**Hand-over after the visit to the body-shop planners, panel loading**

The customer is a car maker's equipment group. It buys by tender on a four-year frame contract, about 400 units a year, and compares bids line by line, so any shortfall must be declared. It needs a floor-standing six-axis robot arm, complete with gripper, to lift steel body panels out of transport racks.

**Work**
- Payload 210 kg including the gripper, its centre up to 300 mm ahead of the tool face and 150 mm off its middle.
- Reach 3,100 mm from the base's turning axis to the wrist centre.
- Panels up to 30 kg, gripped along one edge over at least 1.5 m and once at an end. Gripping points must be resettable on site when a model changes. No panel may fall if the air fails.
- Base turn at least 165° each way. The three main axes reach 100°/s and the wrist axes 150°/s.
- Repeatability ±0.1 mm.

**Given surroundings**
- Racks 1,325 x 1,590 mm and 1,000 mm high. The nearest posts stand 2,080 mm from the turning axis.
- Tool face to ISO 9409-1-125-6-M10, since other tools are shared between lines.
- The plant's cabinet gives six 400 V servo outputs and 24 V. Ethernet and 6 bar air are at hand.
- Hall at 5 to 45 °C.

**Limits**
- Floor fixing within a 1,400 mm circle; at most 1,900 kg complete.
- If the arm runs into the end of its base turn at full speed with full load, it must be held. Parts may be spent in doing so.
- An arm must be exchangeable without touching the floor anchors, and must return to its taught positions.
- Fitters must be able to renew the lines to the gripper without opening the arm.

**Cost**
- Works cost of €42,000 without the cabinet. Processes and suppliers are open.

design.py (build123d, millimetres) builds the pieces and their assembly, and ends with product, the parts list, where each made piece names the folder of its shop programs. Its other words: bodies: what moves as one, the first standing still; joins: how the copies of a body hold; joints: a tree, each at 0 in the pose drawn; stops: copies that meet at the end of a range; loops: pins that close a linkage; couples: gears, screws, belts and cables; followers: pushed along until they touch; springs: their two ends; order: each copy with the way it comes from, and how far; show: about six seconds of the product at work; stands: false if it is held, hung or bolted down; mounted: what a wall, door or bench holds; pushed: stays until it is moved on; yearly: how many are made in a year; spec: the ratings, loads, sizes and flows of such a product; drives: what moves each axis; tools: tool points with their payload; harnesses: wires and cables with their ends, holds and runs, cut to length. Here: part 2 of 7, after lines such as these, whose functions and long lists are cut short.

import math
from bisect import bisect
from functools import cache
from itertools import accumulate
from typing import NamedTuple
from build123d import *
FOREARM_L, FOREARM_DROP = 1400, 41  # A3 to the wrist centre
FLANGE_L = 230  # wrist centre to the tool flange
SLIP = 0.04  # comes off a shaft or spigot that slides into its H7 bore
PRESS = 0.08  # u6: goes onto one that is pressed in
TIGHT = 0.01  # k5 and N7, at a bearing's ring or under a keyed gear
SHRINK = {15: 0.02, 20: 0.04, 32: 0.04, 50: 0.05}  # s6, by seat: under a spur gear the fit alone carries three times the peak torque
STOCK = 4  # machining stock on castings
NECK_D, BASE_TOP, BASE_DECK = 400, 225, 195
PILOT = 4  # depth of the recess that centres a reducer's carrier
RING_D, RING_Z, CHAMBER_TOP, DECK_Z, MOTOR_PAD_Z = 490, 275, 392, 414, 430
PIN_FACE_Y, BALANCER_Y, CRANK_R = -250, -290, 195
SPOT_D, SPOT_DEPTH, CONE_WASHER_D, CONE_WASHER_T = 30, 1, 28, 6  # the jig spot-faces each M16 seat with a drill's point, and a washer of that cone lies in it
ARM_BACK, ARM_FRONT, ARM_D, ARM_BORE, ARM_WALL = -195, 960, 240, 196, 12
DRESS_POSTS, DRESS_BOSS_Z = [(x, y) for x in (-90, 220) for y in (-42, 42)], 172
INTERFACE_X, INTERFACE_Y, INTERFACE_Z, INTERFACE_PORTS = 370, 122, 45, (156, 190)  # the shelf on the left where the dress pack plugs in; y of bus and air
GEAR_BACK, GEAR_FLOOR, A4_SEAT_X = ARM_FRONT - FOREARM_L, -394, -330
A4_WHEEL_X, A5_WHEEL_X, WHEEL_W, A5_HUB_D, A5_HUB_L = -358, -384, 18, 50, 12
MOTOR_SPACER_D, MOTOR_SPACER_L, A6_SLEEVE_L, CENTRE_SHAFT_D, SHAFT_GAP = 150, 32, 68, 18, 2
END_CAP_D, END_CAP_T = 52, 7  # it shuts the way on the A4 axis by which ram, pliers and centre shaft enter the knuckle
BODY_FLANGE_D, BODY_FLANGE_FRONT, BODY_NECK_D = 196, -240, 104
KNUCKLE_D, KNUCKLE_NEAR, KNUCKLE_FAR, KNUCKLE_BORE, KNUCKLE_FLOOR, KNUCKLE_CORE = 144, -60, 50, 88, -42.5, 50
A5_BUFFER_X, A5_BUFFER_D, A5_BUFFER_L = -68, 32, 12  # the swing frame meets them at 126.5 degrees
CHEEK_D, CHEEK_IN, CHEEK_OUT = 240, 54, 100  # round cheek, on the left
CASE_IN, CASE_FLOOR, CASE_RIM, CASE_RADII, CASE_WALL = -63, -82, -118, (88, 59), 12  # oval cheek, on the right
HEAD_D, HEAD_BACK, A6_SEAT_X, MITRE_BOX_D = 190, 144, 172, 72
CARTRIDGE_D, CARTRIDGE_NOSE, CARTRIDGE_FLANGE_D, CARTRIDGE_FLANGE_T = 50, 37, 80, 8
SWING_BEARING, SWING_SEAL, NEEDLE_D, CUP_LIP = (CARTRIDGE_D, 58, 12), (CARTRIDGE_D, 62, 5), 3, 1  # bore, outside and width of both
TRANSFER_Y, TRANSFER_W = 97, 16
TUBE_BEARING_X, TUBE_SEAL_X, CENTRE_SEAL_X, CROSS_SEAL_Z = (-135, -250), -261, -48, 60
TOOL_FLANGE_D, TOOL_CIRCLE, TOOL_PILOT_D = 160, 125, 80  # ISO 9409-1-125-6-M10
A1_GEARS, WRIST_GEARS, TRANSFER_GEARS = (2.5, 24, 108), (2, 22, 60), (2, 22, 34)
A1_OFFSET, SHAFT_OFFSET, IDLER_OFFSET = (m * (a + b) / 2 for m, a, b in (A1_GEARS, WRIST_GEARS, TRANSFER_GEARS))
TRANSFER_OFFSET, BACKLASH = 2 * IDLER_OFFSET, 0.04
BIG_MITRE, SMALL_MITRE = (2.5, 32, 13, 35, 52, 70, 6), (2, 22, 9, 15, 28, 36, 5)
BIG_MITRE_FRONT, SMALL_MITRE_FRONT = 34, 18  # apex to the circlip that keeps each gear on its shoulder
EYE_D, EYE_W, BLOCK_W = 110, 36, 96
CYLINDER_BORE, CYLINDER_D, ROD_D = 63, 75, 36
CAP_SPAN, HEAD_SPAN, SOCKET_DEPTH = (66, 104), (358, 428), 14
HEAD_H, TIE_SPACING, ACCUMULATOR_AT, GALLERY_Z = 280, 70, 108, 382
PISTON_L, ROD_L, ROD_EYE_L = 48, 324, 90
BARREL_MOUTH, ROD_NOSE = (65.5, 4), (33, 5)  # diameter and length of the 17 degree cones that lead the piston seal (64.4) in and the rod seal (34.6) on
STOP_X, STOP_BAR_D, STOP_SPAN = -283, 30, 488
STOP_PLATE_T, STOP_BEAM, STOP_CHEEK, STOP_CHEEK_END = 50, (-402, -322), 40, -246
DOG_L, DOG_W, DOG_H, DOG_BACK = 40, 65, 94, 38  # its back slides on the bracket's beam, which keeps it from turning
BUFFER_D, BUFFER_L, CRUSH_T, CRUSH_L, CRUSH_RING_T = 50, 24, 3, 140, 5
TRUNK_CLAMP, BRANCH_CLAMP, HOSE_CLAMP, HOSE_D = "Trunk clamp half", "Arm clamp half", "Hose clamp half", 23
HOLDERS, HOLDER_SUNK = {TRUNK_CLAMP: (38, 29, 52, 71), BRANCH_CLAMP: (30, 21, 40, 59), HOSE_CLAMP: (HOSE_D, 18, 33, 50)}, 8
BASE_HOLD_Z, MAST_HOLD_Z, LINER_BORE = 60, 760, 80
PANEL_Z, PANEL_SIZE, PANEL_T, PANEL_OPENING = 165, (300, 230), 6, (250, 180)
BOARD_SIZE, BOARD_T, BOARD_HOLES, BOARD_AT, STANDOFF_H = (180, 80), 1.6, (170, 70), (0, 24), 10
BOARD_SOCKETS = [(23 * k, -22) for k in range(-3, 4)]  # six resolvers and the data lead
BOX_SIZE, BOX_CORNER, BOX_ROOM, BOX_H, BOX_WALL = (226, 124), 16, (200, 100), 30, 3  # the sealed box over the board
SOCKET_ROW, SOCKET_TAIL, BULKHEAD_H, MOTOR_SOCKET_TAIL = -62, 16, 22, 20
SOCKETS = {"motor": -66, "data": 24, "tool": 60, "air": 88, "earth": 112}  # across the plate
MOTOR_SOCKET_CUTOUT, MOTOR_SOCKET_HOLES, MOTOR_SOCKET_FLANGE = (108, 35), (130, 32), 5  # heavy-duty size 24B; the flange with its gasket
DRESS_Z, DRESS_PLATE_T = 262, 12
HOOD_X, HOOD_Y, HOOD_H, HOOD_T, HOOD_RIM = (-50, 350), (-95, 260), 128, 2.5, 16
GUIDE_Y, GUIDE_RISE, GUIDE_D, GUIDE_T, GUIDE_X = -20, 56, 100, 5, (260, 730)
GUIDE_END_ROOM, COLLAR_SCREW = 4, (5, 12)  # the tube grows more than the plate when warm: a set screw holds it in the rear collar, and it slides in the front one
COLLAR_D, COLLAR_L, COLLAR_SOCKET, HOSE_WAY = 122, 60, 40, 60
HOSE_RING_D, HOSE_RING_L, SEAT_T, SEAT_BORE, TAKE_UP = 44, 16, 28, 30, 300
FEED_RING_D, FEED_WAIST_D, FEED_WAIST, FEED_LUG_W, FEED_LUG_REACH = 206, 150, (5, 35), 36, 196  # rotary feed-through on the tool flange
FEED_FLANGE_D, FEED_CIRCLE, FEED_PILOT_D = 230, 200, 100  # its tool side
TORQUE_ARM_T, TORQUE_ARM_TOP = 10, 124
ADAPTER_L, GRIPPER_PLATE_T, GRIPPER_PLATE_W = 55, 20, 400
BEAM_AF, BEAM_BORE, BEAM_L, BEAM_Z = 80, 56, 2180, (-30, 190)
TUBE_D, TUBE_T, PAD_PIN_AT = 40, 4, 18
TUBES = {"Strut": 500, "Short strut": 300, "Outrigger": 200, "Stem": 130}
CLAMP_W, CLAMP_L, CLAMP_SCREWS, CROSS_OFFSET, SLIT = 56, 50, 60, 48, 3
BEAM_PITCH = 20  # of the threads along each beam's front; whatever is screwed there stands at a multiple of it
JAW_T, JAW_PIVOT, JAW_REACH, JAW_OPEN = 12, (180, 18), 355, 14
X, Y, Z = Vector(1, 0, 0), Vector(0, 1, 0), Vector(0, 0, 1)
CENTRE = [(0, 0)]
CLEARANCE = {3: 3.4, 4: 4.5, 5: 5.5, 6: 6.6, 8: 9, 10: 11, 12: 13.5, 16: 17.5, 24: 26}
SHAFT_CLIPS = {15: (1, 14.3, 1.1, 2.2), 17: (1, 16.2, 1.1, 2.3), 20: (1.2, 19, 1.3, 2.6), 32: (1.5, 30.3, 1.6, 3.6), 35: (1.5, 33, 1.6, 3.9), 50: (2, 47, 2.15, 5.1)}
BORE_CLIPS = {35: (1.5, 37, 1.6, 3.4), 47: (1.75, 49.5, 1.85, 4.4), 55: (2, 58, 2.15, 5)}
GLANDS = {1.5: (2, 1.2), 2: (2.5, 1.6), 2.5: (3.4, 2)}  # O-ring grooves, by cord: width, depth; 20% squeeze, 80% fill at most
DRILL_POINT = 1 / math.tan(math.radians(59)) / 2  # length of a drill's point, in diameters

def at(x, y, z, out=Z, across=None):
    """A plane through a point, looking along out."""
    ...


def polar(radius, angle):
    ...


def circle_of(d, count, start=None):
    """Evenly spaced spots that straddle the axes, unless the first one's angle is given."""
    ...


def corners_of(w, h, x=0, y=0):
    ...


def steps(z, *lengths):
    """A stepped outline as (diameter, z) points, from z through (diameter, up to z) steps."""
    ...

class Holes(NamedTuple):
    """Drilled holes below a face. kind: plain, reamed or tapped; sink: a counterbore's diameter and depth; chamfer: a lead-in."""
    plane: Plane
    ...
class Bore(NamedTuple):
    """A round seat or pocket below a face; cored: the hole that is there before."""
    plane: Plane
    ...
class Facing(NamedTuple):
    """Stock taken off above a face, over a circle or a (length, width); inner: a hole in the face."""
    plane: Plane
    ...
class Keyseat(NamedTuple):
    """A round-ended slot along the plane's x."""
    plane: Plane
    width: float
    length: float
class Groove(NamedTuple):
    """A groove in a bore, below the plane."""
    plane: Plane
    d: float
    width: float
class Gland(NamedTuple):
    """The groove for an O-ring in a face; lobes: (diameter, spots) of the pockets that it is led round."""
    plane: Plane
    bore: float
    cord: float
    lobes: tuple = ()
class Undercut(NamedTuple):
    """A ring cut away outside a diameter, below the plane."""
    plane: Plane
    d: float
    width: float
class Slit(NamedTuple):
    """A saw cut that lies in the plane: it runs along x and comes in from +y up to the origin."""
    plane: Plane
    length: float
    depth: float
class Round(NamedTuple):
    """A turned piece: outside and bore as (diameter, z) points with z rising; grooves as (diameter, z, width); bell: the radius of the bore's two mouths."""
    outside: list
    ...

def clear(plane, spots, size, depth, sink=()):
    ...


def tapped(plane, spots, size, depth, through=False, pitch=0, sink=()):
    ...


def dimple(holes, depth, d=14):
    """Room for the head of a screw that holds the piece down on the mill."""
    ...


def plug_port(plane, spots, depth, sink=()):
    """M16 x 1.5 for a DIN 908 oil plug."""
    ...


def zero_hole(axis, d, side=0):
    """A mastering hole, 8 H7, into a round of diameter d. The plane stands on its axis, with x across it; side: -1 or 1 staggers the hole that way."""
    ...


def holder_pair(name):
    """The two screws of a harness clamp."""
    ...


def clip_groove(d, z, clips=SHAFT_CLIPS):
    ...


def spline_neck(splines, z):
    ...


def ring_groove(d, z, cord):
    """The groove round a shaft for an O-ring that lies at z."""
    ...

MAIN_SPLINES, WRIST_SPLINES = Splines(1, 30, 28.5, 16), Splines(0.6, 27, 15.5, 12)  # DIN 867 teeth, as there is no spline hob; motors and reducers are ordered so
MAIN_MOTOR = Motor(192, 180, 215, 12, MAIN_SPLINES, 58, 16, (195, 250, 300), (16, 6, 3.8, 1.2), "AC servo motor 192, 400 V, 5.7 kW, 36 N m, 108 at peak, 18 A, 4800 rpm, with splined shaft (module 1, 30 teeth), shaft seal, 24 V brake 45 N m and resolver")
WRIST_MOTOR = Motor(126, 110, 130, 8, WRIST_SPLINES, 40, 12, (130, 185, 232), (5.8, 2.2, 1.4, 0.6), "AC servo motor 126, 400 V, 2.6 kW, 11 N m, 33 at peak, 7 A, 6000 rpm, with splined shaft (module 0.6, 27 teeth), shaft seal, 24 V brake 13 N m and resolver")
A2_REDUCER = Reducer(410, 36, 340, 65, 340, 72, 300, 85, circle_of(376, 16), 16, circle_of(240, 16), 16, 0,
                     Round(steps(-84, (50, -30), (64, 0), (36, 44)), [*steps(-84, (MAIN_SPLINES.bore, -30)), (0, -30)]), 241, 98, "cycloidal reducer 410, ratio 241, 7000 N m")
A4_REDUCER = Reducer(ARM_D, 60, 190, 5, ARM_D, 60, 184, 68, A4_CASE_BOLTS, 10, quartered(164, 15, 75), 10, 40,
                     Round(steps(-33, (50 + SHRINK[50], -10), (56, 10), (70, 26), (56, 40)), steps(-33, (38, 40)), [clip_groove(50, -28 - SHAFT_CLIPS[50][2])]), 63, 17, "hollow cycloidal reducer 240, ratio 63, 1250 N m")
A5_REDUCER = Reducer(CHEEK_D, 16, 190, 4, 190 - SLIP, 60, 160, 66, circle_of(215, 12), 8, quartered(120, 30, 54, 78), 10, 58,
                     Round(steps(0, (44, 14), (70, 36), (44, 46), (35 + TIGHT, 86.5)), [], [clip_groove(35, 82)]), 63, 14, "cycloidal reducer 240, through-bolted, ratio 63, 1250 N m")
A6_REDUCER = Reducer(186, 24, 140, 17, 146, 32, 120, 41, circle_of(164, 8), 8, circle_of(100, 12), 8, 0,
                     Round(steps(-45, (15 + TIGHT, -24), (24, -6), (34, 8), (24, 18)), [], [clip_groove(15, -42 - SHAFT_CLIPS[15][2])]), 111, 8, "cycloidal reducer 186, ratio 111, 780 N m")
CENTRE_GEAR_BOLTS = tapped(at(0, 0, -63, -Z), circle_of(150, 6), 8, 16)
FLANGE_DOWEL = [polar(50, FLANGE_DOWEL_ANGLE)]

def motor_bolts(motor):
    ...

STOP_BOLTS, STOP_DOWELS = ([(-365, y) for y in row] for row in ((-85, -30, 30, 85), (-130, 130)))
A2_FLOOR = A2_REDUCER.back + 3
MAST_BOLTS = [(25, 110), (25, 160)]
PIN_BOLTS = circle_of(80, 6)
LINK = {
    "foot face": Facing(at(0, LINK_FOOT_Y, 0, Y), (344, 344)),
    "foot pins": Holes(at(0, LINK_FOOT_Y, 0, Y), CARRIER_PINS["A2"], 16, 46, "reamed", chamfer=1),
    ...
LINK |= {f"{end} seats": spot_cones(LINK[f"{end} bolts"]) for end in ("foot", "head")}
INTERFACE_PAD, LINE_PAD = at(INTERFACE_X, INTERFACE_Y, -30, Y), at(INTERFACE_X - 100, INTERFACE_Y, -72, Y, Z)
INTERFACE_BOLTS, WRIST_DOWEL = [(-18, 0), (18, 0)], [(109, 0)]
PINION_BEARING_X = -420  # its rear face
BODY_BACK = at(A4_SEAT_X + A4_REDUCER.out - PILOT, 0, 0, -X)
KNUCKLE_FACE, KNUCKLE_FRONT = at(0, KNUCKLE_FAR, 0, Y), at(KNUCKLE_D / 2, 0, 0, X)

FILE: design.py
WRIST_BODY = {
    "back": Facing(BODY_BACK, BODY_FLANGE_D + 10, 8),
    "pilot": Bore(BODY_BACK, A4_REDUCER.carrier, PILOT),
    "A4 O-ring": Gland(BODY_BACK.offset(-PILOT), 66, 2),
    "tube seats": Bore(BODY_BACK.offset(-PILOT), 55 - TIGHT, TUBE_BEARING_X[0] + 10 - BODY_BACK.origin.X - PILOT),
    "clip": Groove(at(TUBE_BEARING_X[1] - BORE_CLIPS[55][2], 0, 0, -X), *BORE_CLIPS[55][1:3]),
    "bolt face": Undercut(at(BODY_FLANGE_FRONT, 0, 0, -X), 140, 14),
    "bolts": clear(BODY_BACK.offset(-PILOT), A4_REDUCER.carrier_spots, 10, 24),
    "far face": Facing(KNUCKLE_FACE, CHEEK_D + 10, 10, 70),
    "gear room": Bore(KNUCKLE_FACE, KNUCKLE_BORE, KNUCKLE_FAR - KNUCKLE_FLOOR, KNUCKLE_CORE),
    "A5 O-ring": Gland(KNUCKLE_FACE, 134, 2),
    "carrier bolts": tapped(KNUCKLE_FACE, A5_REDUCER.carrier_spots, 10, 18),
    "near face": Facing(at(0, KNUCKLE_NEAR, 0, -Y), KNUCKLE_D + 10, 10, KNUCKLE_CORE - 2),
    "seal seat": Bore(at(0, KNUCKLE_NEAR, 0, -Y), *SWING_SEAL[1:], KNUCKLE_CORE),
    "bearing seat": Bore(at(0, KNUCKLE_NEAR + SWING_SEAL[2], 0, -Y), SWING_BEARING[1] - 2 * TIGHT, SWING_BEARING[2] + 2, KNUCKLE_CORE),
    **{f"{side} buffer": Bore(at(A5_BUFFER_X, 0, 0, way).offset(BODY_NECK_D / 2), A5_BUFFER_D, A5_BUFFER_L - 2, chamfer=0) for side, way in (("upper", Z), ("lower", -Z))},
    "cap recess": Bore(KNUCKLE_FRONT, END_CAP_D + 4, 6, chamfer=0),
    "cap seat": Bore(KNUCKLE_FRONT.offset(-6), END_CAP_D, END_CAP_T),
    "ram way": Bore(KNUCKLE_FRONT.offset(-6 - END_CAP_T), END_CAP_D - 3, 25, chamfer=0),
    "drain": plug_port(at(0, 0, -KNUCKLE_D / 2, -Z), CENTRE, 30, (24, 4)),
    "A4 zero": zero_hole(at(BODY_FLANGE_FRONT - 11, 0, 0), BODY_FLANGE_D),
    "A5 zero": zero_hole(at(0, 10, 0), KNUCKLE_D),
}

CASE_FACE, CHEEK_FACE, A6_SEAT = at(0, CASE_RIM, 0, -Y), at(0, CHEEK_OUT, 0, Y), at(A6_SEAT_X, 0, 0, X)
CASE_FLOOR_FACE = at(0, CASE_FLOOR, 0, -Y)
CROSS_SPOTS, IDLER_SPOT = [(0, 0), (TRANSFER_OFFSET, 0)], [(IDLER_OFFSET, 0)]
CARTRIDGE_BOLTS = circle_of(66, 4)
CASE_BOLTS = [(x + u, way * v) for x, r, angles in ((0, CASE_RADII[0] - 6, (155, 108, 62)), (TRANSFER_OFFSET, CASE_RADII[1] - 6, (50,))) for u, v in (polar(r, a) for a in angles) for way in (1, -1)]
SWING_FRAME = {
    "rim": Facing(at(42, CASE_RIM, 0, -Y), (290, 200), 8),
    "wheel room": Bore(CASE_FACE, 2 * (CASE_RADII[0] - CASE_WALL), CASE_FLOOR - CASE_RIM, chamfer=0),
    "pinion room": Bore(CASE_FACE, 2 * (CASE_RADII[1] - CASE_WALL), CASE_FLOOR - CASE_RIM, 0, CROSS_SPOTS[1:], 0),
    "idler room": Bore(CASE_FACE, 86, CASE_FLOOR - CASE_RIM, 0, IDLER_SPOT, 0),
    "idler pin": Bore(CASE_FLOOR_FACE, 20, 14, 0, IDLER_SPOT),
    "first cartridge": Bore(CASE_FLOOR_FACE, CARTRIDGE_D, 22),
    "second cartridge": Bore(CASE_FLOOR_FACE, CARTRIDGE_D, 26 - CASE_FLOOR, 0, CROSS_SPOTS[1:]),
    "cartridge bolts": tapped(CASE_FLOOR_FACE, [(x + u, v) for x, _ in CROSS_SPOTS for u, v in CARTRIDGE_BOLTS], 5, 10),
    "cover bolts": tapped(CASE_FACE, CASE_BOLTS, 5, 12),
    "cheek face": Facing(CHEEK_FACE, CHEEK_D + 6, 10, 170),
    "A5 seat": Bore(CHEEK_FACE, A5_REDUCER.spigot, CHEEK_OUT - CHEEK_IN + 1, A5_REDUCER.spigot - 2 * STOCK),
    "A5 bolts": tapped(CHEEK_FACE, A5_REDUCER.case_spots, 8, 22),
    "fixture holes": Holes(CHEEK_FACE.offset(STOCK), [polar(107.5, angle) for angle in (60, 150, -150, -60)], 6.8, 52),
    "head face": Facing(A6_SEAT, HEAD_D + 10, 8),
    "A6 seat": Bore(A6_SEAT, A6_REDUCER.spigot, A6_REDUCER.back + 1),
    "A6 way": Bore(A6_SEAT.offset(-A6_REDUCER.back - 1), 49, 36),
    "A6 bolts": tapped(A6_SEAT, A6_REDUCER.case_spots, 8, 19),
    **{use: plug_port(at(TRANSFER_OFFSET, 8, 0, way).offset(MITRE_BOX_D / 2 + 2), CENTRE, 16, (24, 5)) for use, way in (("fill", Z), ("drain", -Z))},
    "A5 zero": zero_hole(at(0, CHEEK_IN + 10, 0), CHEEK_D, 1),
    "A6 zero": zero_hole(at((HEAD_BACK + A6_SEAT_X) / 2, 0, 0, -Z), HEAD_D),
}
SWING_FRAME["fixture dimples"] = dimple(SWING_FRAME["fixture holes"], STOCK + 5)

A5_COVER_ROUND = Round([(CHEEK_D, 0), (CHEEK_D, 10), (197, 10), (190, 22)], [*steps(0, (A5_REDUCER.spigot + 7, GLANDS[2.5][1]), (A5_REDUCER.spigot, 7)), (0, 7)])
A5_COVER = {"bolts": clear(at(0, 0, 10), A5_REDUCER.case_spots, 8, 10), "oil": plug_port(at(0, 0, 22), [(0, 60)], 15)}
GEAR_COVER_T, GEAR_COVER_EDGE, GASKET_T, GASKET_SQUEEZE = 10, 1.5, 1, 0.2
GEAR_COVER = {"bolts": clear(at(0, 0, GEAR_COVER_T), CASE_BOLTS, 5, GEAR_COVER_T), "oil": plug_port(at(0, 0, GEAR_COVER_T), [(0, 66), (0, -66)], GEAR_COVER_T)}
LINK_CAP_ROUND = Round([(266, 0), (266, 6), (232, 6), (200, 13), (130, 21), (70, 23)], [(220, 0), (196, 8), (128, 16), (0, 16)])
LINK_CAP = {"bolts": clear(at(0, 0, 6), LINK["cap bolts"].spots, 6, 6)}
FOOT_COVER_H, FOOT_COVER_ROOM, FOOT_COVER_DEPTH = 26, 170, 22  # it lies on the link under its screws, with a pocket over each M16
FOOT_COVER_ROUND = Round([(276, 0), (276, FOOT_COVER_H - 3), (266, FOOT_COVER_H)], [*steps(0, (FOOT_COVER_ROOM, FOOT_COVER_DEPTH)), (0, FOOT_COVER_DEPTH)])
FOOT_COVER = {"pockets": Bore(at(0, 0, 0, -Z), SPOT_D, FOOT_COVER_DEPTH, spots=A2_REDUCER.carrier_spots, chamfer=0),
              "bolts": clear(at(0, 0, FOOT_COVER_H), LINK["cover bolts"].spots, 6, FOOT_COVER_H)}
CONE_DEPTH, CONE_SUNK = DRILL_POINT * (CONE_WASHER_D - 19), SPOT_DEPTH + DRILL_POINT * (SPOT_D - CONE_WASHER_D)
CONE_WASHER_ROUND = Round([(19, -CONE_DEPTH), *steps(0, (CONE_WASHER_D, CONE_WASHER_T))], steps(-CONE_DEPTH, (CLEARANCE[16], CONE_WASHER_T)))
CARRIER_RING_Z, CARRIER_SEAL_Z = -A2_FLOOR - 9, -A2_FLOOR - 12
SEAL_CARRIER_ROUND = Round(steps(-A2_FLOOR - 18, (MAIN_MOTOR.spigot + PRESS / 2, -A2_FLOOR), (190, 2 - A2_FLOOR)), steps(-A2_FLOOR - 18, (60, CARRIER_SEAL_Z), (72, 2 - A2_FLOOR)), [ring_groove(MAIN_MOTOR.spigot, CARRIER_RING_Z, 2.5)])
FLANGE_T = FLANGE_L - A6_SEAT_X - A6_REDUCER.out
TOOL_BOLTS, TOOL_PIN = circle_of(TOOL_CIRCLE, 6, 0), [(0, TOOL_CIRCLE / 2)]
TOOL_FLANGE_ROUND = Round(steps(-FLANGE_T - 3, (TOOL_FLANGE_D, 0)), steps(-FLANGE_T - 3, (A6_REDUCER.carrier, -FLANGE_T), (TOOL_PILOT_D, 0)))
TOOL_FLANGE = {"bolts": clear(Plane.XY, A6_REDUCER.carrier_spots, 8, FLANGE_T, (14, 9)), "tool": tapped(Plane.XY, TOOL_BOLTS, 10, FLANGE_T + 3, True), "pin": Holes(Plane.XY, TOOL_PIN, 10, 10, "reamed", False),
               "dowel": Holes(Plane.XY, FLANGE_DOWEL, 8, FLANGE_T, "reamed"), "zero": zero_hole(at(0, 0, -10, -Y), TOOL_FLANGE_D, 1)}

# Shafts and gears run along z; keys and first teeth look to +x.
TUBE_RING_Z, CARTRIDGE_RING_Z, GLAND_RING_Z = 212, 73, 17
CABLE_TUBE_ROUND = Round(steps(BASE_DECK - STOCK, (110 + 1.5 * PRESS, BASE_TOP - PILOT), (114, BASE_TOP + 6), (110, MOTOR_PAD_Z)), steps(BASE_DECK - STOCK, (100, MOTOR_PAD_Z)), [ring_groove(110, TUBE_RING_Z, 2)])
LINER_ROUND = Round(steps(BASE_DECK - STOCK - 4, (100 + PRESS, MOTOR_PAD_Z), (108, MOTOR_PAD_Z + 10)), steps(BASE_DECK - STOCK - 4, (LINER_BORE, MOTOR_PAD_Z + 10)), bell=8)
CENTRE_GEAR_W, A1_PINION_L, A1_PINION_W = 24, 90, 28
CENTRE_GEAR_ROUND = Round(steps(0, (A1_GEARS[0] * (A1_GEARS[2] + 2), CENTRE_GEAR_W)), steps(0, (130, CENTRE_GEAR_W)))
CENTRE_GEAR = {"bolts": clear(at(0, 0, CENTRE_GEAR_W), CENTRE_GEAR_BOLTS.spots, 8, CENTRE_GEAR_W)}
A1_PINION_ROUND = Round(steps(0, (A1_GEARS[0] * (A1_GEARS[1] + 2), A1_PINION_W), (50, A1_PINION_L)), steps(0, (40, 20), (MAIN_SPLINES.bore, A1_PINION_L)))
# Wheels that are shrunk on and keyed: module, teeth, bore, width, key width, hub length. Keys in hollow shafts are smaller than DIN 6885 gives, to spare the wall.
WHEELS = {"A4 wheel": (WRIST_GEARS[0], WRIST_GEARS[2], 50, WHEEL_W, 6, 0), "A5 wheel": (WRIST_GEARS[0], WRIST_GEARS[2], 32, WHEEL_W, 8, A5_HUB_L),
          "Transfer pinion": (*TRANSFER_GEARS[:2], 15, TRANSFER_W, 5, 0)}
IDLER_SEAT = (1, TRANSFER_W - 1)  # its bearing, from the back of its teeth
IDLER_ROUND = Round(steps(-2, (48, 0), (TRANSFER_GEARS[0] * (TRANSFER_GEARS[2] + 2), TRANSFER_W), (48, TRANSFER_W + 3)), steps(-2, (31, IDLER_SEAT[0]), (35 - TIGHT, TRANSFER_W + 3)), [], [clip_groove(35, IDLER_SEAT[1], BORE_CLIPS)])
IDLER_PIN_ROUND = Round(steps(-CASE_FLOOR - 13, (20 + SHRINK[20], -CASE_FLOOR), (28, TRANSFER_Y - 5), (21, TRANSFER_Y + IDLER_SEAT[0]), (17 + TIGHT, -CASE_RIM)), [], [clip_groove(17, TRANSFER_Y + IDLER_SEAT[1])])  # the cover shuts it in
PINION_END, PINION_TEETH = -484, {"A4": (A4_WHEEL_X - 1, A4_WHEEL_X + WHEEL_W + 1), "A5": (A5_WHEEL_X - 1, A5_WHEEL_X + WHEEL_W + 1)}
PINION_SHOULDER = PINION_END + 36
PINION_SPLINES = (PINION_END, PINION_SHOULDER - WRIST_SPLINES.run_out)
PINION_ROUNDS = {axis: Round(steps(PINION_END, (WRIST_SPLINES.tip, PINION_SHOULDER), (20 + TIGHT, PINION_BEARING_X + 20.6), (26, a), (WRIST_GEARS[0] * (WRIST_GEARS[1] + 2), b)),
                             grooves=[spline_neck(WRIST_SPLINES, PINION_SPLINES[1]), clip_groove(20, PINION_BEARING_X - SHAFT_CLIPS[20][2])])
                 for axis, (a, b) in PINION_TEETH.items()}
A5_HUB_X = A5_WHEEL_X - A5_HUB_L
DRIVE_TUBE_ROUND = Round(steps(A5_HUB_X - 5, (32 + SHRINK[32], A5_WHEEL_X + WHEEL_W), (34.4, TUBE_SEAL_X - 3), (35 + TIGHT, TUBE_BEARING_X[1] + 10), (39, TUBE_BEARING_X[0]), (35 + TIGHT, 4.5 - BIG_MITRE_FRONT)),
                         steps(A5_HUB_X - 5, (CENTRE_SHAFT_D + 2, CENTRE_SEAL_X), (24, -43), (28 - TIGHT, -SMALL_MITRE[5]), (29, 4.5 - BIG_MITRE_FRONT)),
                         [clip_groove(32, A5_HUB_X - SHAFT_CLIPS[32][2]), clip_groove(35, -BIG_MITRE_FRONT)])
DRIVE_TUBE = {"wheel key": Keyseat(at(16, 0, (A5_HUB_X + A5_WHEEL_X + WHEEL_W) / 2, X, Z), 8, 28), "mitre key": Keyseat(at(17.5, 0, -57, X, Z), 6, 20)}
SPACER_ROUND = Round(steps(TUBE_BEARING_X[0] + 10, (41, -BIG_MITRE[5])), steps(TUBE_BEARING_X[0] + 10, (35.2, -BIG_MITRE[5])))  # its length sets the mesh
A6_MOTOR_X = GEAR_BACK - PILOT - MOTOR_SPACER_L
MOTOR_SPACER_ROUND = Round(steps(0, (MOTOR_SPACER_D, MOTOR_SPACER_L), (WRIST_MOTOR.spigot - SLIP, MOTOR_SPACER_L + PILOT)), steps(0, (WRIST_MOTOR.spigot + 4, GLANDS[1.5][1]), (WRIST_MOTOR.spigot, PILOT + 1), (80, MOTOR_SPACER_L + PILOT)))
MOTOR_SPACER = {**{f"{side} flat": Facing(at(0, 0, MOTOR_SPACER_L / 2, way).offset(WRIST_MOTOR.square / 2 - 1), (110, 60), 13) for side, way in (("upper", Y), ("lower", -Y))},
                "bolts": clear(at(0, 0, MOTOR_SPACER_L), motor_bolts(WRIST_MOTOR), 8, MOTOR_SPACER_L)}
CENTRE_SHAFT_END = A6_MOTOR_X + WRIST_MOTOR.shaft_l + SHAFT_GAP
CENTRE_SPLINES = (CENTRE_SHAFT_END, CENTRE_SHAFT_END + 30)
CENTRE_SHAFT_ROUND = Round(steps(CENTRE_SHAFT_END, (WRIST_SPLINES.tip, CENTRE_SPLINES[1] + WRIST_SPLINES.run_out + 2), (CENTRE_SHAFT_D - SLIP, -43), (15 + TIGHT, 3 - SMALL_MITRE_FRONT)), [],
                           [spline_neck(WRIST_SPLINES, CENTRE_SPLINES[1]), clip_groove(15, -SMALL_MITRE_FRONT)])
CENTRE_SHAFT = {"mitre key": Keyseat(at(7.5, 0, -27, X, Z), 5, 14)}
HUB_L, HUB_SPIGOT, SHAFT_TUBE_D, SHAFT_TUBE_T = 48, 20, 34, 2  # carbon tube: it whirls at 7,700 rpm and runs at 5,130
HUB_ROUND = Round(steps(0, (SHAFT_TUBE_D, HUB_L - HUB_SPIGOT), (SHAFT_TUBE_D - 2 * SHAFT_TUBE_T - 0.2, HUB_L)), steps(0, (WRIST_SPLINES.bore, HUB_L)))
A6_SLEEVE_ROUND = Round(steps(0, (SHAFT_TUBE_D, A6_SLEEVE_L)), steps(0, (WRIST_SPLINES.bore, A6_SLEEVE_L)))
HUB = {"set screw": tapped(at(-SHAFT_TUBE_D / 2, 0, WRIST_SPLINES.run_out / 2, -X), CENTRE, 6, 10, True)}  # it stands in the shaft's neck and holds the hub lengthwise
SHAFT_SPAN = (ARM_BACK - FOREARM_L + 6, PINION_SHOULDER)
SHAFT_TUBE_L = SHAFT_SPAN[1] - SHAFT_SPAN[0] - 2 * (HUB_L - HUB_SPIGOT)
CROSS_BEARING_Z = (40, 76)
CROSS_SHAFT_ROUND = Round(steps(SMALL_MITRE_FRONT - 3, (15 + TIGHT, SMALL_MITRE[5]), (17 + TIGHT, CROSS_BEARING_Z[0] + 10), (20, CROSS_BEARING_Z[1]), (17 + TIGHT, TRANSFER_Y), (15 + SHRINK[15], TRANSFER_Y + TRANSFER_W + 3.5)),
                          grooves=[clip_groove(15, SMALL_MITRE_FRONT - SHAFT_CLIPS[15][2]), clip_groove(15, TRANSFER_Y + TRANSFER_W)])
CROSS_SHAFT = {"mitre key": Keyseat(at(7.5, 0, 27, X, Z), 5, 14), "wheel key": Keyseat(at(7.5, 0, TRANSFER_Y + TRANSFER_W / 2, X, Z), 5, 14)}
CARTRIDGE_END = CARTRIDGE_FLANGE_T - CASE_FLOOR
CARTRIDGE_ROUND = Round(steps(CARTRIDGE_NOSE, (CARTRIDGE_D + TIGHT, -CASE_FLOOR), (CARTRIDGE_FLANGE_D, CARTRIDGE_END)), steps(CARTRIDGE_NOSE, (31, CROSS_BEARING_Z[0]), (35 - TIGHT, CARTRIDGE_END)),
                        [ring_groove(CARTRIDGE_D, CARTRIDGE_RING_Z, 2)], [clip_groove(35, CROSS_BEARING_Z[1] + 10, BORE_CLIPS)])
CARTRIDGE = {"bolts": clear(at(0, 0, CARTRIDGE_END), CARTRIDGE_BOLTS, 5, CARTRIDGE_FLANGE_T)}
# The A3 shaft floats between its splines, so the motor's seat may lie 0.1 off the reducer's without loading either.
A3_SLEEVE_L, A3_SHAFT_L, A3_COLLAR = 104, 134, (49.2, 81.8)
A3_SPLINES = [(0, A3_COLLAR[0] - MAIN_SPLINES.run_out), (A3_COLLAR[1] + MAIN_SPLINES.run_out, A3_SHAFT_L)]
A3_SLEEVE_ROUND = Round(steps(0, (48, A3_SLEEVE_L)), steps(0, (MAIN_SPLINES.bore, A3_SLEEVE_L)))
A3_SHAFT_ROUND = Round(steps(0, (MAIN_SPLINES.tip, A3_COLLAR[0]), (38, A3_COLLAR[1]), (MAIN_SPLINES.tip, A3_SHAFT_L)), [], [spline_neck(MAIN_SPLINES, z) for z in (A3_SPLINES[0][1], A3_COLLAR[1])])

# Counterbalance
PIN_COLLAR = PIN_FACE_Y - BALANCER_Y - 14
PIN_END = PIN_COLLAR + 28
# Six M10 draw each pin's flange onto its casting with 300 kN; it stays shut up to 4.8 kN m, and the cylinder tilts it with 1.8.
PIN_FLANGE_D, PIN_FLANGE_T = 102, 10
PIN_ROUND = Round(steps(-36, (50 + TIGHT, 0), (PIN_FLANGE_D, PIN_FLANGE_T), (60, PIN_COLLAR - 6), (48, PIN_COLLAR), (40 + TIGHT, PIN_END)))
PIN = {"screw": tapped(at(0, 0, PIN_END), CENTRE, 12, 24), "bolts": clear(at(0, 0, PIN_FLANGE_T), PIN_BOLTS, 10, PIN_FLANGE_T)}
PIN_CAP_ROUND = Round([(48, 0), (48, 5), (104, 5), (104, 9), (90, 14)], steps(0, (CLEARANCE[12], 14)))
PINION_WASHER_T = 8
PINION_WASHER_Z = A1_PINION_ROUND.bore[1][1] - PINION_WASHER_T
PINION_WASHER_ROUND = Round(steps(0, (39, PINION_WASHER_T)), steps(0, (CLEARANCE[12], PINION_WASHER_T)))
TIE_SPOTS = corners_of(TIE_SPACING, TIE_SPACING)
EYE = {"bearing seat": Bore(at(0, -EYE_W / 2, 0, -Y), 80 - 3 * TIGHT, EYE_W / 2 + 14), "shoulder": Bore(at(0, 14, 0, -Y), 72, 5, chamfer=0)}
CYLINDER_SEAT = CYLINDER_D - 1
BALANCER_CAP = {**EYE, "socket": Bore(at(0, 0, CAP_SPAN[1]), CYLINDER_SEAT, SOCKET_DEPTH, chamfer=1), "ties": tapped(at(0, 0, CAP_SPAN[1]), TIE_SPOTS, 12, 24),
                "vent": Holes(at(0, 0, CAP_SPAN[1] - SOCKET_DEPTH), [(0, 26)], 4, 24), "breather": tapped(at(0, 26, CAP_SPAN[0], -Z), CENTRE, 5, 7)}
BARREL_L = HEAD_SPAN[0] - CAP_SPAN[1] + 2 * SOCKET_DEPTH
BARREL_ROUND = Round(steps(0, (CYLINDER_SEAT - SLIP, 16), (CYLINDER_D, BARREL_L - 16), (CYLINDER_SEAT - SLIP, BARREL_L)),
                     [(BARREL_MOUTH[0], 0), *steps(BARREL_MOUTH[1], (CYLINDER_BORE, BARREL_L - BARREL_MOUTH[1])), (BARREL_MOUTH[0], BARREL_L)], [(CYLINDER_SEAT - 4, z, 3.4) for z in (5, BARREL_L - 8.4)])
HEAD_FACE = at(0, 0, HEAD_SPAN[0], -Z)
GLAND_L, GLAND_BORE = 28, ROD_D + 0.05  # pressed into the head, the bore closes to H8
BALANCER_HEAD = {
    "socket": Bore(HEAD_FACE, CYLINDER_SEAT, SOCKET_DEPTH, chamfer=1),
    "chamber": Bore(HEAD_FACE.offset(-SOCKET_DEPTH), 60, 19),  # wider than the gland, whose O-ring so passes the galleries untouched
    "gland seat": Bore(HEAD_FACE.offset(-SOCKET_DEPTH - 19), 56, 29),
    "rod way": Holes(HEAD_FACE.offset(-SOCKET_DEPTH - 48), CENTRE, ROD_D + 2, 8),
    "wiper seat": Bore(at(0, 0, HEAD_SPAN[1]), 44, 4, ROD_D + 2),
    "ties": clear(HEAD_FACE, TIE_SPOTS, 12, HEAD_SPAN[1] - HEAD_SPAN[0]),
    "ports": tapped(HEAD_FACE, [(ACCUMULATOR_AT, 0), (-ACCUMULATOR_AT, 0)], 18, 16, pitch=1.5),
    "drain port": tapped(at(HEAD_H / 2, 0, GALLERY_Z, X), CENTRE, 16, 15, pitch=1.5),
    "drain gallery": Holes(at(HEAD_H / 2, 0, GALLERY_Z, X), CENTRE, 12, HEAD_H / 2 - 26),
    "bleed port": tapped(at(-HEAD_H / 2, 0, GALLERY_Z, -X), CENTRE, 16, 15, pitch=1.5),
    "bleed gallery": Holes(at(-HEAD_H / 2, 0, GALLERY_Z, -X), CENTRE, 12, HEAD_H / 2 - 26),
    "gauge port": tapped(at(ACCUMULATOR_AT, -BLOCK_W / 2, GALLERY_Z, -Y), CENTRE, 16, 15, pitch=1.5),
    "gauge gallery": Holes(at(ACCUMULATOR_AT, -BLOCK_W / 2, GALLERY_Z, -Y), CENTRE, 6, BLOCK_W / 2),
    "fill port": tapped(at(75, 0, HEAD_SPAN[1]), CENTRE, 16, 15, pitch=1.5),
    "fill gallery": Holes(at(75, 0, HEAD_SPAN[1]), CENTRE, 6, HEAD_SPAN[1] - GALLERY_Z),
}
GLAND_ROUND = Round(steps(0, (56 + PRESS / 2, GLAND_L)), steps(0, (44.5, 5), (GLAND_BORE, GLAND_L)), [ring_groove(56, GLAND_RING_Z, 2.5)], [(46, 3, 8)])  # the oil holds it on its shoulder
GUIDE_RING_T, GUIDE_RING_W = 2.5, 9.7  # ISO 10766
GUIDE_RING_PLAY = 0.2  # in the barrel, as PTFE grows more than steel when warm
PISTON_ROUND = Round(steps(0, (CYLINDER_BORE - 0.5, PISTON_L)), [], [(CYLINDER_BORE - 11, PISTON_L / 2 - 3, 6), *[(CYLINDER_BORE - 2 * GUIDE_RING_T, z, GUIDE_RING_W) for z in (5, PISTON_L - 5 - GUIDE_RING_W)]])
ROD_THREAD_L, ROD_GROUND = 30, ROD_D - 2 * SLIP
PISTON = {"thread": tapped(at(0, 0, PISTON_L), CENTRE, 24, ROD_THREAD_L + 3, pitch=2)}  # blind, so that no oil passes along it
ROD_ROUND = Round([*steps(-ROD_THREAD_L, (24, 0), (ROD_GROUND, ROD_L - ROD_NOSE[1])), (ROD_NOSE[0], ROD_L), *steps(ROD_L, (24, ROD_L + ROD_THREAD_L))], [], [(21, -4, 4), (21, ROD_L, 4)])
ROD_EYE = {**EYE, "thread": tapped(at(0, 0, -ROD_EYE_L, -Z), CENTRE, 24, 33, pitch=2)}

# A1 stop
STOP_BAR_L = STOP_SPAN - 0.2  # it slides in between the bracket's cheeks, which its screws then draw against it
STOP_BAR_ROUND = Round(steps(0, (STOP_BAR_D, STOP_BAR_L)))
STOP_BAR = {"near": tapped(at(0, 0, 0, -Z), CENTRE, 12, 24), "far": tapped(at(0, 0, STOP_BAR_L), CENTRE, 12, 24)}
DOG = {"bar": Holes(at(0, DOG_L / 2, 0, Y), CENTRE, STOP_BAR_D + 0.5, DOG_L)}
CRUSH_RING_ROUND = Round(steps(0, (BUFFER_D, CRUSH_RING_T), (BUFFER_D - 2 * CRUSH_T - 0.2, CRUSH_RING_T + 3)), steps(0, (STOP_BAR_D + 0.2, CRUSH_RING_T + 3)))

STOP_YOKE = {"foot": clear(at(0, 0, STOP_PLATE_T), STOP_BOLTS, 16, STOP_PLATE_T), "dowels": Holes(at(0, 0, STOP_PLATE_T), STOP_DOWELS, 20, STOP_PLATE_T, "reamed"),
             **{side: clear(at(STOP_X, way * (STOP_SPAN / 2 + STOP_CHEEK), STOP_PLATE_T / 2, Y * way), CENTRE, 12, STOP_CHEEK) for side, way in (("near", -1), ("far", 1))}}

# Dress pack
POST_L = DRESS_Z - DRESS_BOSS_Z
DRESS_POST_ROUND = Round(steps(0, (30, POST_L)), steps(0, (CLEARANCE[10], POST_L)))
COLLAR_ROUND = Round(steps(0, (COLLAR_D, COLLAR_L)), steps(0, (GUIDE_D + 0.4, COLLAR_SOCKET), (HOSE_WAY, COLLAR_L)))
COLLAR = {"flat": Facing(at(0, -GUIDE_RISE, COLLAR_L / 2, -Y), (100, 110), 6), "bolts": tapped(at(0, -GUIDE_RISE, COLLAR_L - 10, -Y), [(-14, 0), (14, 0)], 6, 16),
          "set screw": tapped(at(COLLAR_D / 2, 0, COLLAR_SOCKET / 2, X), CENTRE, COLLAR_SCREW[0], (COLLAR_D - GUIDE_D) / 2, True)}
COLLAR_WALL, OUTLET_BARB_D = COLLAR_L - COLLAR_SOCKET, HOSE_WAY + 0.8
OUTLET_ROUND = Round([(HOSE_WAY - 1, -26), (OUTLET_BARB_D, -22), (OUTLET_BARB_D, 0), (92, 0), (92, 22), (108, 30), (108, 70), (100, 76)], [(54, -26), (54, -12), (36, 10), (36, 24), (41, 42), (55, 59), (84, 76)],
                     [(HOSE_WAY - SLIP, -COLLAR_WALL - 0.2, COLLAR_WALL + 0.2)])
GUIDE_L = GUIDE_X[1] - GUIDE_X[0]
SEAT_L = GUIDE_L - TAKE_UP  # its sleeve guides the spring, and meets the front collar before the spring is solid
SEAT_ROUND = Round(steps(0, (GUIDE_D - 2 * GUIDE_T - 1, SEAT_T), (69, SEAT_L)), steps(0, (HOSE_RING_D, HOSE_RING_L), (SEAT_BORE, SEAT_L - 8), (OUTLET_BARB_D + 1.2, SEAT_L)))
SPRING_D, SPRING_WIRE, SPRING_COILS, SPRING_FREE = 80, 4.8, 18, 485  # it pulls the hose in with 30 N at home and 240 N at the end
SPRING_L = GUIDE_L - SEAT_T
HOOD_BOLTS = [(x, y) for x in (90, 280) for y in (HOOD_Y[0] - HOOD_RIM / 2 - 1, HOOD_Y[1] + HOOD_RIM / 2 + 1)]
COLLAR_BOLTS = [(x, GUIDE_Y + y) for x in (GUIDE_X[0] - 10, GUIDE_X[1] + 10) for y in (-14, 14)]
INLET_Y, INLET_X, HOSE_CLAMP_X = 190, 328, 245
DRESS_TOP = at(0, 0, DRESS_PLATE_T)
DRESS_PLATE = {"collars": clear(DRESS_TOP, COLLAR_BOLTS, 6, DRESS_PLATE_T), "hood": tapped(DRESS_TOP, HOOD_BOLTS, 5, DRESS_PLATE_T, True), "clamp": tapped(DRESS_TOP, [(HOSE_CLAMP_X, INLET_Y + u) for u, _ in holder_pair(HOSE_CLAMP)], 6, DRESS_PLATE_T, True)}
HOOD_DRAFT, HOOD_CORNER, HOOD_EDGE, NOSE_X, NOSE_R, NOSE_Z, NOSE_EDGE = 5, 56, 36, 410, 60, 62, 12
HOOD_FRONT = at(HOOD_X[1] - 48, GUIDE_Y, GUIDE_RISE, X)
HOOD = {"bolts": clear(at(0, 0, HOOD_T), HOOD_BOLTS, 5, HOOD_T), "arch": Facing(HOOD_FRONT, GUIDE_D + 4, 68), "notch": Facing(HOOD_FRONT, (GUIDE_D + 4, 116), 68, spots=[(0, -33)])}

# Bent brackets, of the cold-forming grade S355MC: the line of the sheet's middle as (y, z) points, width along x, thickness, inside radius, and holes
BASE_BRACKET_X, TRUNK_Y = -172, HOLDERS[TRUNK_CLAMP][1]
WRIST_CLAMP_X = 112  # the hose comes to it over the A5 axis, so that A5 draws little of it
WRIST_BRACKET_BOLTS = [(WRIST_CLAMP_X + way * 10, -78) for way in (-1, 1)]
BRACKETS = {
    "Base bracket": ([(-48, -3), (32, -3), (32, -170)], (-17, 17), 6, 6,
                     {"foot": clear(at(0, 0, -6, -Z), [(0, 32), (0, 0)], 8, 6), "clamp": tapped(at(0, TRUNK_Y, BASE_HOLD_Z - BASE_DECK + STOCK, -Y, Z), holder_pair(TRUNK_CLAMP), 6, 6, True)}),
    "Mast bracket": ([(182, 4), (78, 4), (78, 215), (33, 280), (33, 350)], (-34, 48), 8, 16,
                     {"foot": clear(at(0, 0, 8), MAST_BOLTS, 10, 8), "clamp": tapped(at(0, TRUNK_Y, MAST_HOLD_Z - MOTOR_PAD_Z, -Y), holder_pair(TRUNK_CLAMP), 6, 8, True)}),
    "Interface bracket": ([(INTERFACE_Y + 2.5, -55), (INTERFACE_Y + 2.5, INTERFACE_Z - 2.5), (INTERFACE_PORTS[1] + 22, INTERFACE_Z - 2.5)], (INTERFACE_X - 30, INTERFACE_X + 30), 5, 8,
                          {"foot": clear(INTERFACE_PAD.offset(5), INTERFACE_BOLTS, 6, 5), "ports": tapped(at(INTERFACE_X, 0, INTERFACE_Z), [(0, y) for y in INTERFACE_PORTS], 16, 5, True, 1.5)}),
    "Wrist bracket": ([(-92, 2.5), (-62, 2.5), (-32, 19.5), (28, 19.5)], (WRIST_CLAMP_X - 20, WRIST_CLAMP_X + 20), 5, 5,
                      {"foot": clear(at(0, 0, 5), WRIST_BRACKET_BOLTS, 8, 5), "clamp": tapped(at(WRIST_CLAMP_X, 0, 22, Z, Y), holder_pair(HOSE_CLAMP), 6, 5, True)}),
}

# Gripper
TORQUE_ARM_BOLTS, FORK = A5_REDUCER.case_spots[8:], FEED_LUG_W / 2 + 0.3
TORQUE_ARM_OUTLINE = [(-44, -60), (-44, -TORQUE_ARM_TOP), (104, -TORQUE_ARM_TOP), (180, -38), (270, -38), (270, -FORK), (229, -FORK), (229, FORK), (270, FORK), (270, 38), (200, 38), (130, -8), (60, -8)]
TORQUE_ARM = {"bolts": clear(at(0, 0, TORQUE_ARM_T), TORQUE_ARM_BOLTS, 8, TORQUE_ARM_T), "bracket": tapped(at(0, 0, TORQUE_ARM_T), WRIST_BRACKET_BOLTS, 8, TORQUE_ARM_T, True)}
FEED_ROTOR_ROUND = Round(steps(-5, (TOOL_PILOT_D - SLIP, 0), (TOOL_FLANGE_D, FEED_WAIST[0]), (FEED_WAIST_D - SLIP, FEED_WAIST[1]), (FEED_FLANGE_D, ADAPTER_L), (FEED_PILOT_D - SLIP, ADAPTER_L + 12)))
FEED_INLETS = [at(x, 0, FEED_WAIST[0] - 8, -Z) for x in (185, 166)]  # bus, air
FEED_OUTLETS = [at(x, 32, ADAPTER_L + GRIPPER_PLATE_T) for x in (-11, 11)]
GRIPPER_BOLTS, GRIPPER_PIN = [polar(FEED_CIRCLE / 2, angle) for angle in (20, 60, 120, 160, 240, 300)], [(0, FEED_CIRCLE / 2)]  # clear of the lower beam, so that the gripper comes off whole
FEED_FRONT = at(0, 0, ADAPTER_L)
FEED_ROTOR = {"bolts": clear(FEED_FRONT, TOOL_BOLTS, 10, ADAPTER_L, (19, 13)), "pin": Holes(at(0, 0, 0, -Z, -X), TOOL_PIN, 10, ADAPTER_L, "reamed"),
              "gripper": tapped(FEED_FRONT, GRIPPER_BOLTS, 10, ADAPTER_L - FEED_WAIST[1], True), "gripper pin": Holes(FEED_FRONT, GRIPPER_PIN, 10, 10, "reamed", False)}
BEAM_BOLT_Y, BEAM_PIN_Y = (-180, -145, 145, 180), (-120, 120)
VALVE_SIZE, VALVE_AT = (300, 90, 80), (90, 290)  # across, up, deep; its middle on the plate
VALVE_THREADS = tapped(at(0, 0, 0, -Z), corners_of(180, 60), 6, 14)
VALVE_BOLTS = [(VALVE_AT[0] + u, VALVE_AT[1] + v) for u, v in VALVE_THREADS.spots]
PLATE_SPAN = (-110, 340)
BEAM_PINS, BEAM_DIAMONDS = ([(y, z) for z in BEAM_Z] for y in BEAM_PIN_Y)
DIAMOND_SHANK, DIAMOND_STEP = 12, 2  # the diamond pin's shank is wider than its head, so the beam shuts it into its blind hole
GRIPPER_PLATE = {"pilot": Bore(at(0, 0, 0, -Z), FEED_PILOT_D, GRIPPER_PLATE_T + 0.5, FEED_PILOT_D - 10), "pins": Holes(at(0, 0, GRIPPER_PLATE_T), GRIPPER_PIN + BEAM_PINS, 10, GRIPPER_PLATE_T, "reamed"),
                 "tool": clear(at(0, 0, GRIPPER_PLATE_T), GRIPPER_BOLTS, 10, GRIPPER_PLATE_T), "beams": clear(at(0, 0, GRIPPER_PLATE_T), [(y, z) for z in BEAM_Z for y in BEAM_BOLT_Y], 10, GRIPPER_PLATE_T),
                 "valves": clear(at(0, 0, GRIPPER_PLATE_T), VALVE_BOLTS, 6, GRIPPER_PLATE_T), "diamond pins": Holes(at(0, 0, GRIPPER_PLATE_T), BEAM_DIAMONDS, 10 + DIAMOND_STEP, DIAMOND_SHANK, "reamed", False)}
BEAM_WALL = (BEAM_AF - BEAM_BORE) / 2  # steel inserts take the M10 screws; their M16 outside strips at 69 kN, twice the preload
TIE_Y = {"left": (-440, -720), "right": (460, 740), "supply": (-170,)}  # tie mounts
BEAM_ROWS = {name: [(y, 0) for y in range(20 - BEAM_L // 2, BEAM_L // 2, BEAM_PITCH) if y not in taken] for name, taken in (("Lower beam", ()), ("Upper beam", TIE_Y["supply"]))}
BEAMS = {name: {"plate": tapped(at(-BEAM_AF / 2, 0, 0, -X), [(y, 0) for y in BEAM_BOLT_Y], 16, BEAM_WALL + 2, True, 1.5), "pins": Holes(at(-BEAM_AF / 2, 0, 0, -X), [(y, 0) for y in BEAM_PIN_Y], 10, BEAM_WALL + 1, "reamed"),
                "blocks": tapped(at(BEAM_AF / 2, 0, 0, X), row, 8, BEAM_WALL + 1, True)} for name, row in BEAM_ROWS.items()}
BEAMS["Upper beam"] |= {side: tapped(at(0, 0, 0, X if side == "supply" else Z, Y).offset(BEAM_AF / 2), [(y, 0) for y in row], 6, BEAM_WALL + 1, True) for side, row in TIE_Y.items()}
CLAMP_PAIR = [(-CLAMP_SCREWS / 2, 0), (CLAMP_SCREWS / 2, 0)]
CLAMP_SPAN, PINCH_AT, PINCH_END = 80, 30, 40  # block length; pinch screw and block end, from the tube's axis
SADDLE_SUNK = 3
SADDLE = {"tube": Bore(at(0, CLAMP_L / 2, 0, Y), TUBE_D, CLAMP_L + 1), "bolts": clear(at(0, 0, CLAMP_W / 2), CLAMP_PAIR, 8, CLAMP_W, (15, SADDLE_SUNK)), "slit": Slit(at(TUBE_D / 2 - 2, 0, 0, Z, -Y), CLAMP_L, 22)}
FOOT_CLAMP = {"tube": Bore(at(0, 0, CLAMP_L), TUBE_D, CLAMP_L + 1), "bolts": clear(at(0, 0, CLAMP_L), CLAMP_PAIR, 8, CLAMP_L),
              "pinch": clear(at(27, PINCH_AT, CLAMP_L / 2, X), CENTRE, 8, 27, (15, 8)), "thread": tapped(at(0, PINCH_AT, CLAMP_L / 2, X), CENTRE, 8, 27, True),
              "slit": Slit(at(0, TUBE_D / 2 - 2, CLAMP_L / 2, X, -Z), CLAMP_L, 22)}
# The cross clamp holds one tube along z and one along x, CROSS_OFFSET further along y.
CROSS_CLAMP = {
    "first tube": Bore(at(0, 0, CLAMP_W / 2), TUBE_D, CLAMP_W + 1),
    "second pinch": clear(at(0, CROSS_OFFSET + PINCH_AT, CLAMP_W / 2), CENTRE, 8, CLAMP_W / 2),
    "second thread": tapped(at(0, CROSS_OFFSET + PINCH_AT, 0), CENTRE, 8, CLAMP_W / 2, True),
    "second slit": Slit(at(0, CROSS_OFFSET + TUBE_D / 2 - 2, 0), CLAMP_W, 22),
    "second tube": Bore(at(CLAMP_W / 2, CROSS_OFFSET, 0, X), TUBE_D, CLAMP_W + 1),
    "first pinch": clear(at(CLAMP_W / 2, -PINCH_AT, 0, X), CENTRE, 8, CLAMP_W / 2),
    "first thread": tapped(at(0, -PINCH_AT, 0, X), CENTRE, 8, CLAMP_W / 2, True),
    "first slit": Slit(at(0, 2 - TUBE_D / 2, 0, X, Z), CLAMP_W, 22),
}

REST_PAD_ROUND = Round([*steps(-30, (TUBE_D - 2 * TUBE_T - 0.4, 0), (64, 16)), (48, 26)])
PIN_HOLES = {name: Holes(at(TUBE_D / 2, 0, TUBES.get(name, 0) - PAD_PIN_AT, X), CENTRE, 5, TUBE_D) for name in ("Rest pad", "Outrigger", "Short strut", "Stem")}
# A clamp unit lies along x from the end of its tube; its jaws are drawn in x and y.
POWER_CLAMP_BOLTS, PAD_H, PAD_SQUEEZE, JAW_SQUARE = [(148, -20), (196, -20)], 20, 2, 16
JAW_PLAY = 0.15  # c11: comes off the clamp's square, which goes into the jaw's broached one; the jaw is turned back against it before its screw is drawn
JAW_TIP = PAD_H - PAD_SQUEEZE  # where the toggle locks, the pads press a body panel with about 340 N
FIXED_JAW_OUTLINE = [(-54, 44), (-54, -44), (6, -44), (26, -36), (186, -36), (222, -104), (300, -126), (JAW_REACH + 16, -88), (JAW_REACH + 16, -JAW_TIP), (JAW_REACH - 16, -JAW_TIP),
                     (JAW_REACH - 16, -72), (296, -96), (242, -80), (212, -6), (36, -6), (2, 44)]
SWING_JAW_OUTLINE = [(160, -2), (200, -2), (240, 68), (296, 82), (JAW_REACH - 16, 60), (JAW_REACH - 16, JAW_TIP), (JAW_REACH + 16, JAW_TIP), (JAW_REACH + 16, 76), (300, 110), (222, 92), (160, 32)]
FIXED_JAW = {"saddle": tapped(at(0, 0, JAW_T), [(-CLAMP_L / 2, u) for u, _ in CLAMP_PAIR], 8, JAW_T, True), "pad": tapped(at(JAW_REACH, -JAW_TIP, JAW_T / 2, Y), CENTRE, 6, 14)}
SWING_JAW = {"pad": tapped(at(JAW_REACH, JAW_TIP, JAW_T / 2, -Y), CENTRE, 6, 14)}
CLAMP_PORTS, CLAMP_SOCKET = [(22, 50), (62, 50)], (104, 50)  # air fittings and sensor socket: x, height
SENSORS = {"Camera": (190, 120, 110), "Distance sensor": (80, 56, 60)}  # length, width, height
SENSOR_BOLTS = tapped(at(0, 0, 0, -Z), CLAMP_PAIR, 8, 17)

# Connector plate, seen from outside
PANEL_TOP = at(0, 0, PANEL_T)
BOARD_POSTS = corners_of(*BOARD_HOLES, *BOARD_AT) + [(BOARD_AT[0], BOARD_AT[1] + way * BOARD_HOLES[1] / 2) for way in (-1, 1)]
BOX_BOLTS = corners_of(202, 100) + [(0, 56), (0, -56)]
BOARD_BOX = {"room": Facing(at(0, 0, BOX_H - BOX_WALL, -Z), BOX_ROOM, BOX_H - BOX_WALL), "sockets": Holes(at(0, 0, BOX_H), BOARD_SOCKETS, 12.5, BOX_WALL), "bolts": clear(at(0, 0, BOX_H), BOX_BOLTS, 4, BOX_H)}
BOARD_SOCKET_H = GASKET_T - GASKET_SQUEEZE + BOX_H - BOX_WALL - STANDOFF_H - BOARD_T
BOARD_SOCKET_L = BOARD_SOCKET_H + 15
BOARD_SOCKET_ROUND = Round(steps(0, (15, BOARD_SOCKET_H), (12, BOARD_SOCKET_L)))
PANEL = {"board": tapped(PANEL_TOP, BOARD_POSTS, 3, PANEL_T, True), "socket": tapped(PANEL_TOP, corners_of(*MOTOR_SOCKET_HOLES, SOCKETS["motor"], SOCKET_ROW), 4, PANEL_T, True),
         "box": tapped(PANEL_TOP, [(BOARD_AT[0] + u, BOARD_AT[1] + v) for u, v in BOX_BOLTS], 4, PANEL_T, True),
         "data": tapped(PANEL_TOP, [(SOCKETS["data"], SOCKET_ROW)], 20, PANEL_T, True, 1.5), "tool": tapped(PANEL_TOP, [(SOCKETS["tool"], SOCKET_ROW)], 16, PANEL_T, True, 1.5),
         "air": tapped(PANEL_TOP, [(SOCKETS["air"], SOCKET_ROW)], 16, PANEL_T, True, 1.5), "earth": tapped(PANEL_TOP, [(SOCKETS["earth"], SOCKET_ROW)], 8, PANEL_T, True)}

# The customer's rack, from the robot's axis: corner posts, height of its floor
RACK_X, RACK_Y, RACK_H, RACK_FLOOR, RACK_TUBE = (2080, 3405), (-520, 1070), 1000, 170, 50


# ================================================================ sculpted bodies
def outline_at(x, y0, y1, z0, z1, n, mid, slope, side):
    """The outline across X at x: y0 to y1 wide at height mid, z0 to z1 high. n: 2 an ellipse, 3 full, 6 nearly square; (above, below) if they differ. Both halves lean in from mid by slope, the draft."""
    y, half, edges = (y0 + y1) / 2, (y1 - y0) / 2, []
    for high, power in zip((z1 - mid, z0 - mid), n if isinstance(n, tuple) else (n, n)):
        if abs(high) < 1e-6:
            edges.append(Edge.make_line((x, y1, mid), (x, y0, mid)))
            continue
        lean = min(slope * abs(high), 0.6 * half)
        turns = [k * math.pi / 400 for k in range(401)]
        rise = [abs(math.sin(t)) ** (2 / power) if 0 < k < 400 else 0 for k, t in enumerate(turns)]
        fine = [Vector(x, y + (half - lean * r) * math.copysign(abs(math.cos(t)) ** (2 / power), math.cos(t)), mid + high * r) for t, r in zip(turns, rise)]
        run = [0, *accumulate((b - a).length for a, b in zip(fine, fine[1:]))]
        spots = [(bisect(run, s := run[-1] * k / 12) - 1, s) for k in range(1, 12)]
        points = [fine[0], *(fine[i] + (fine[i + 1] - fine[i]) * ((s - run[i]) / (run[i + 1] - run[i])) for i, s in spots), fine[-1]]
        ways = [Vector(0, -lean, way * high).normalized() * (run[-1] / 12) for way in (1, -1)]
        edges.append(Edge.make_spline(points, ways, parameters=list(range(13)), scale=False))
    return Wire([edges[side < 0], Edge.make_line((x, y0, mid), (x, y1, mid))] if side else edges)
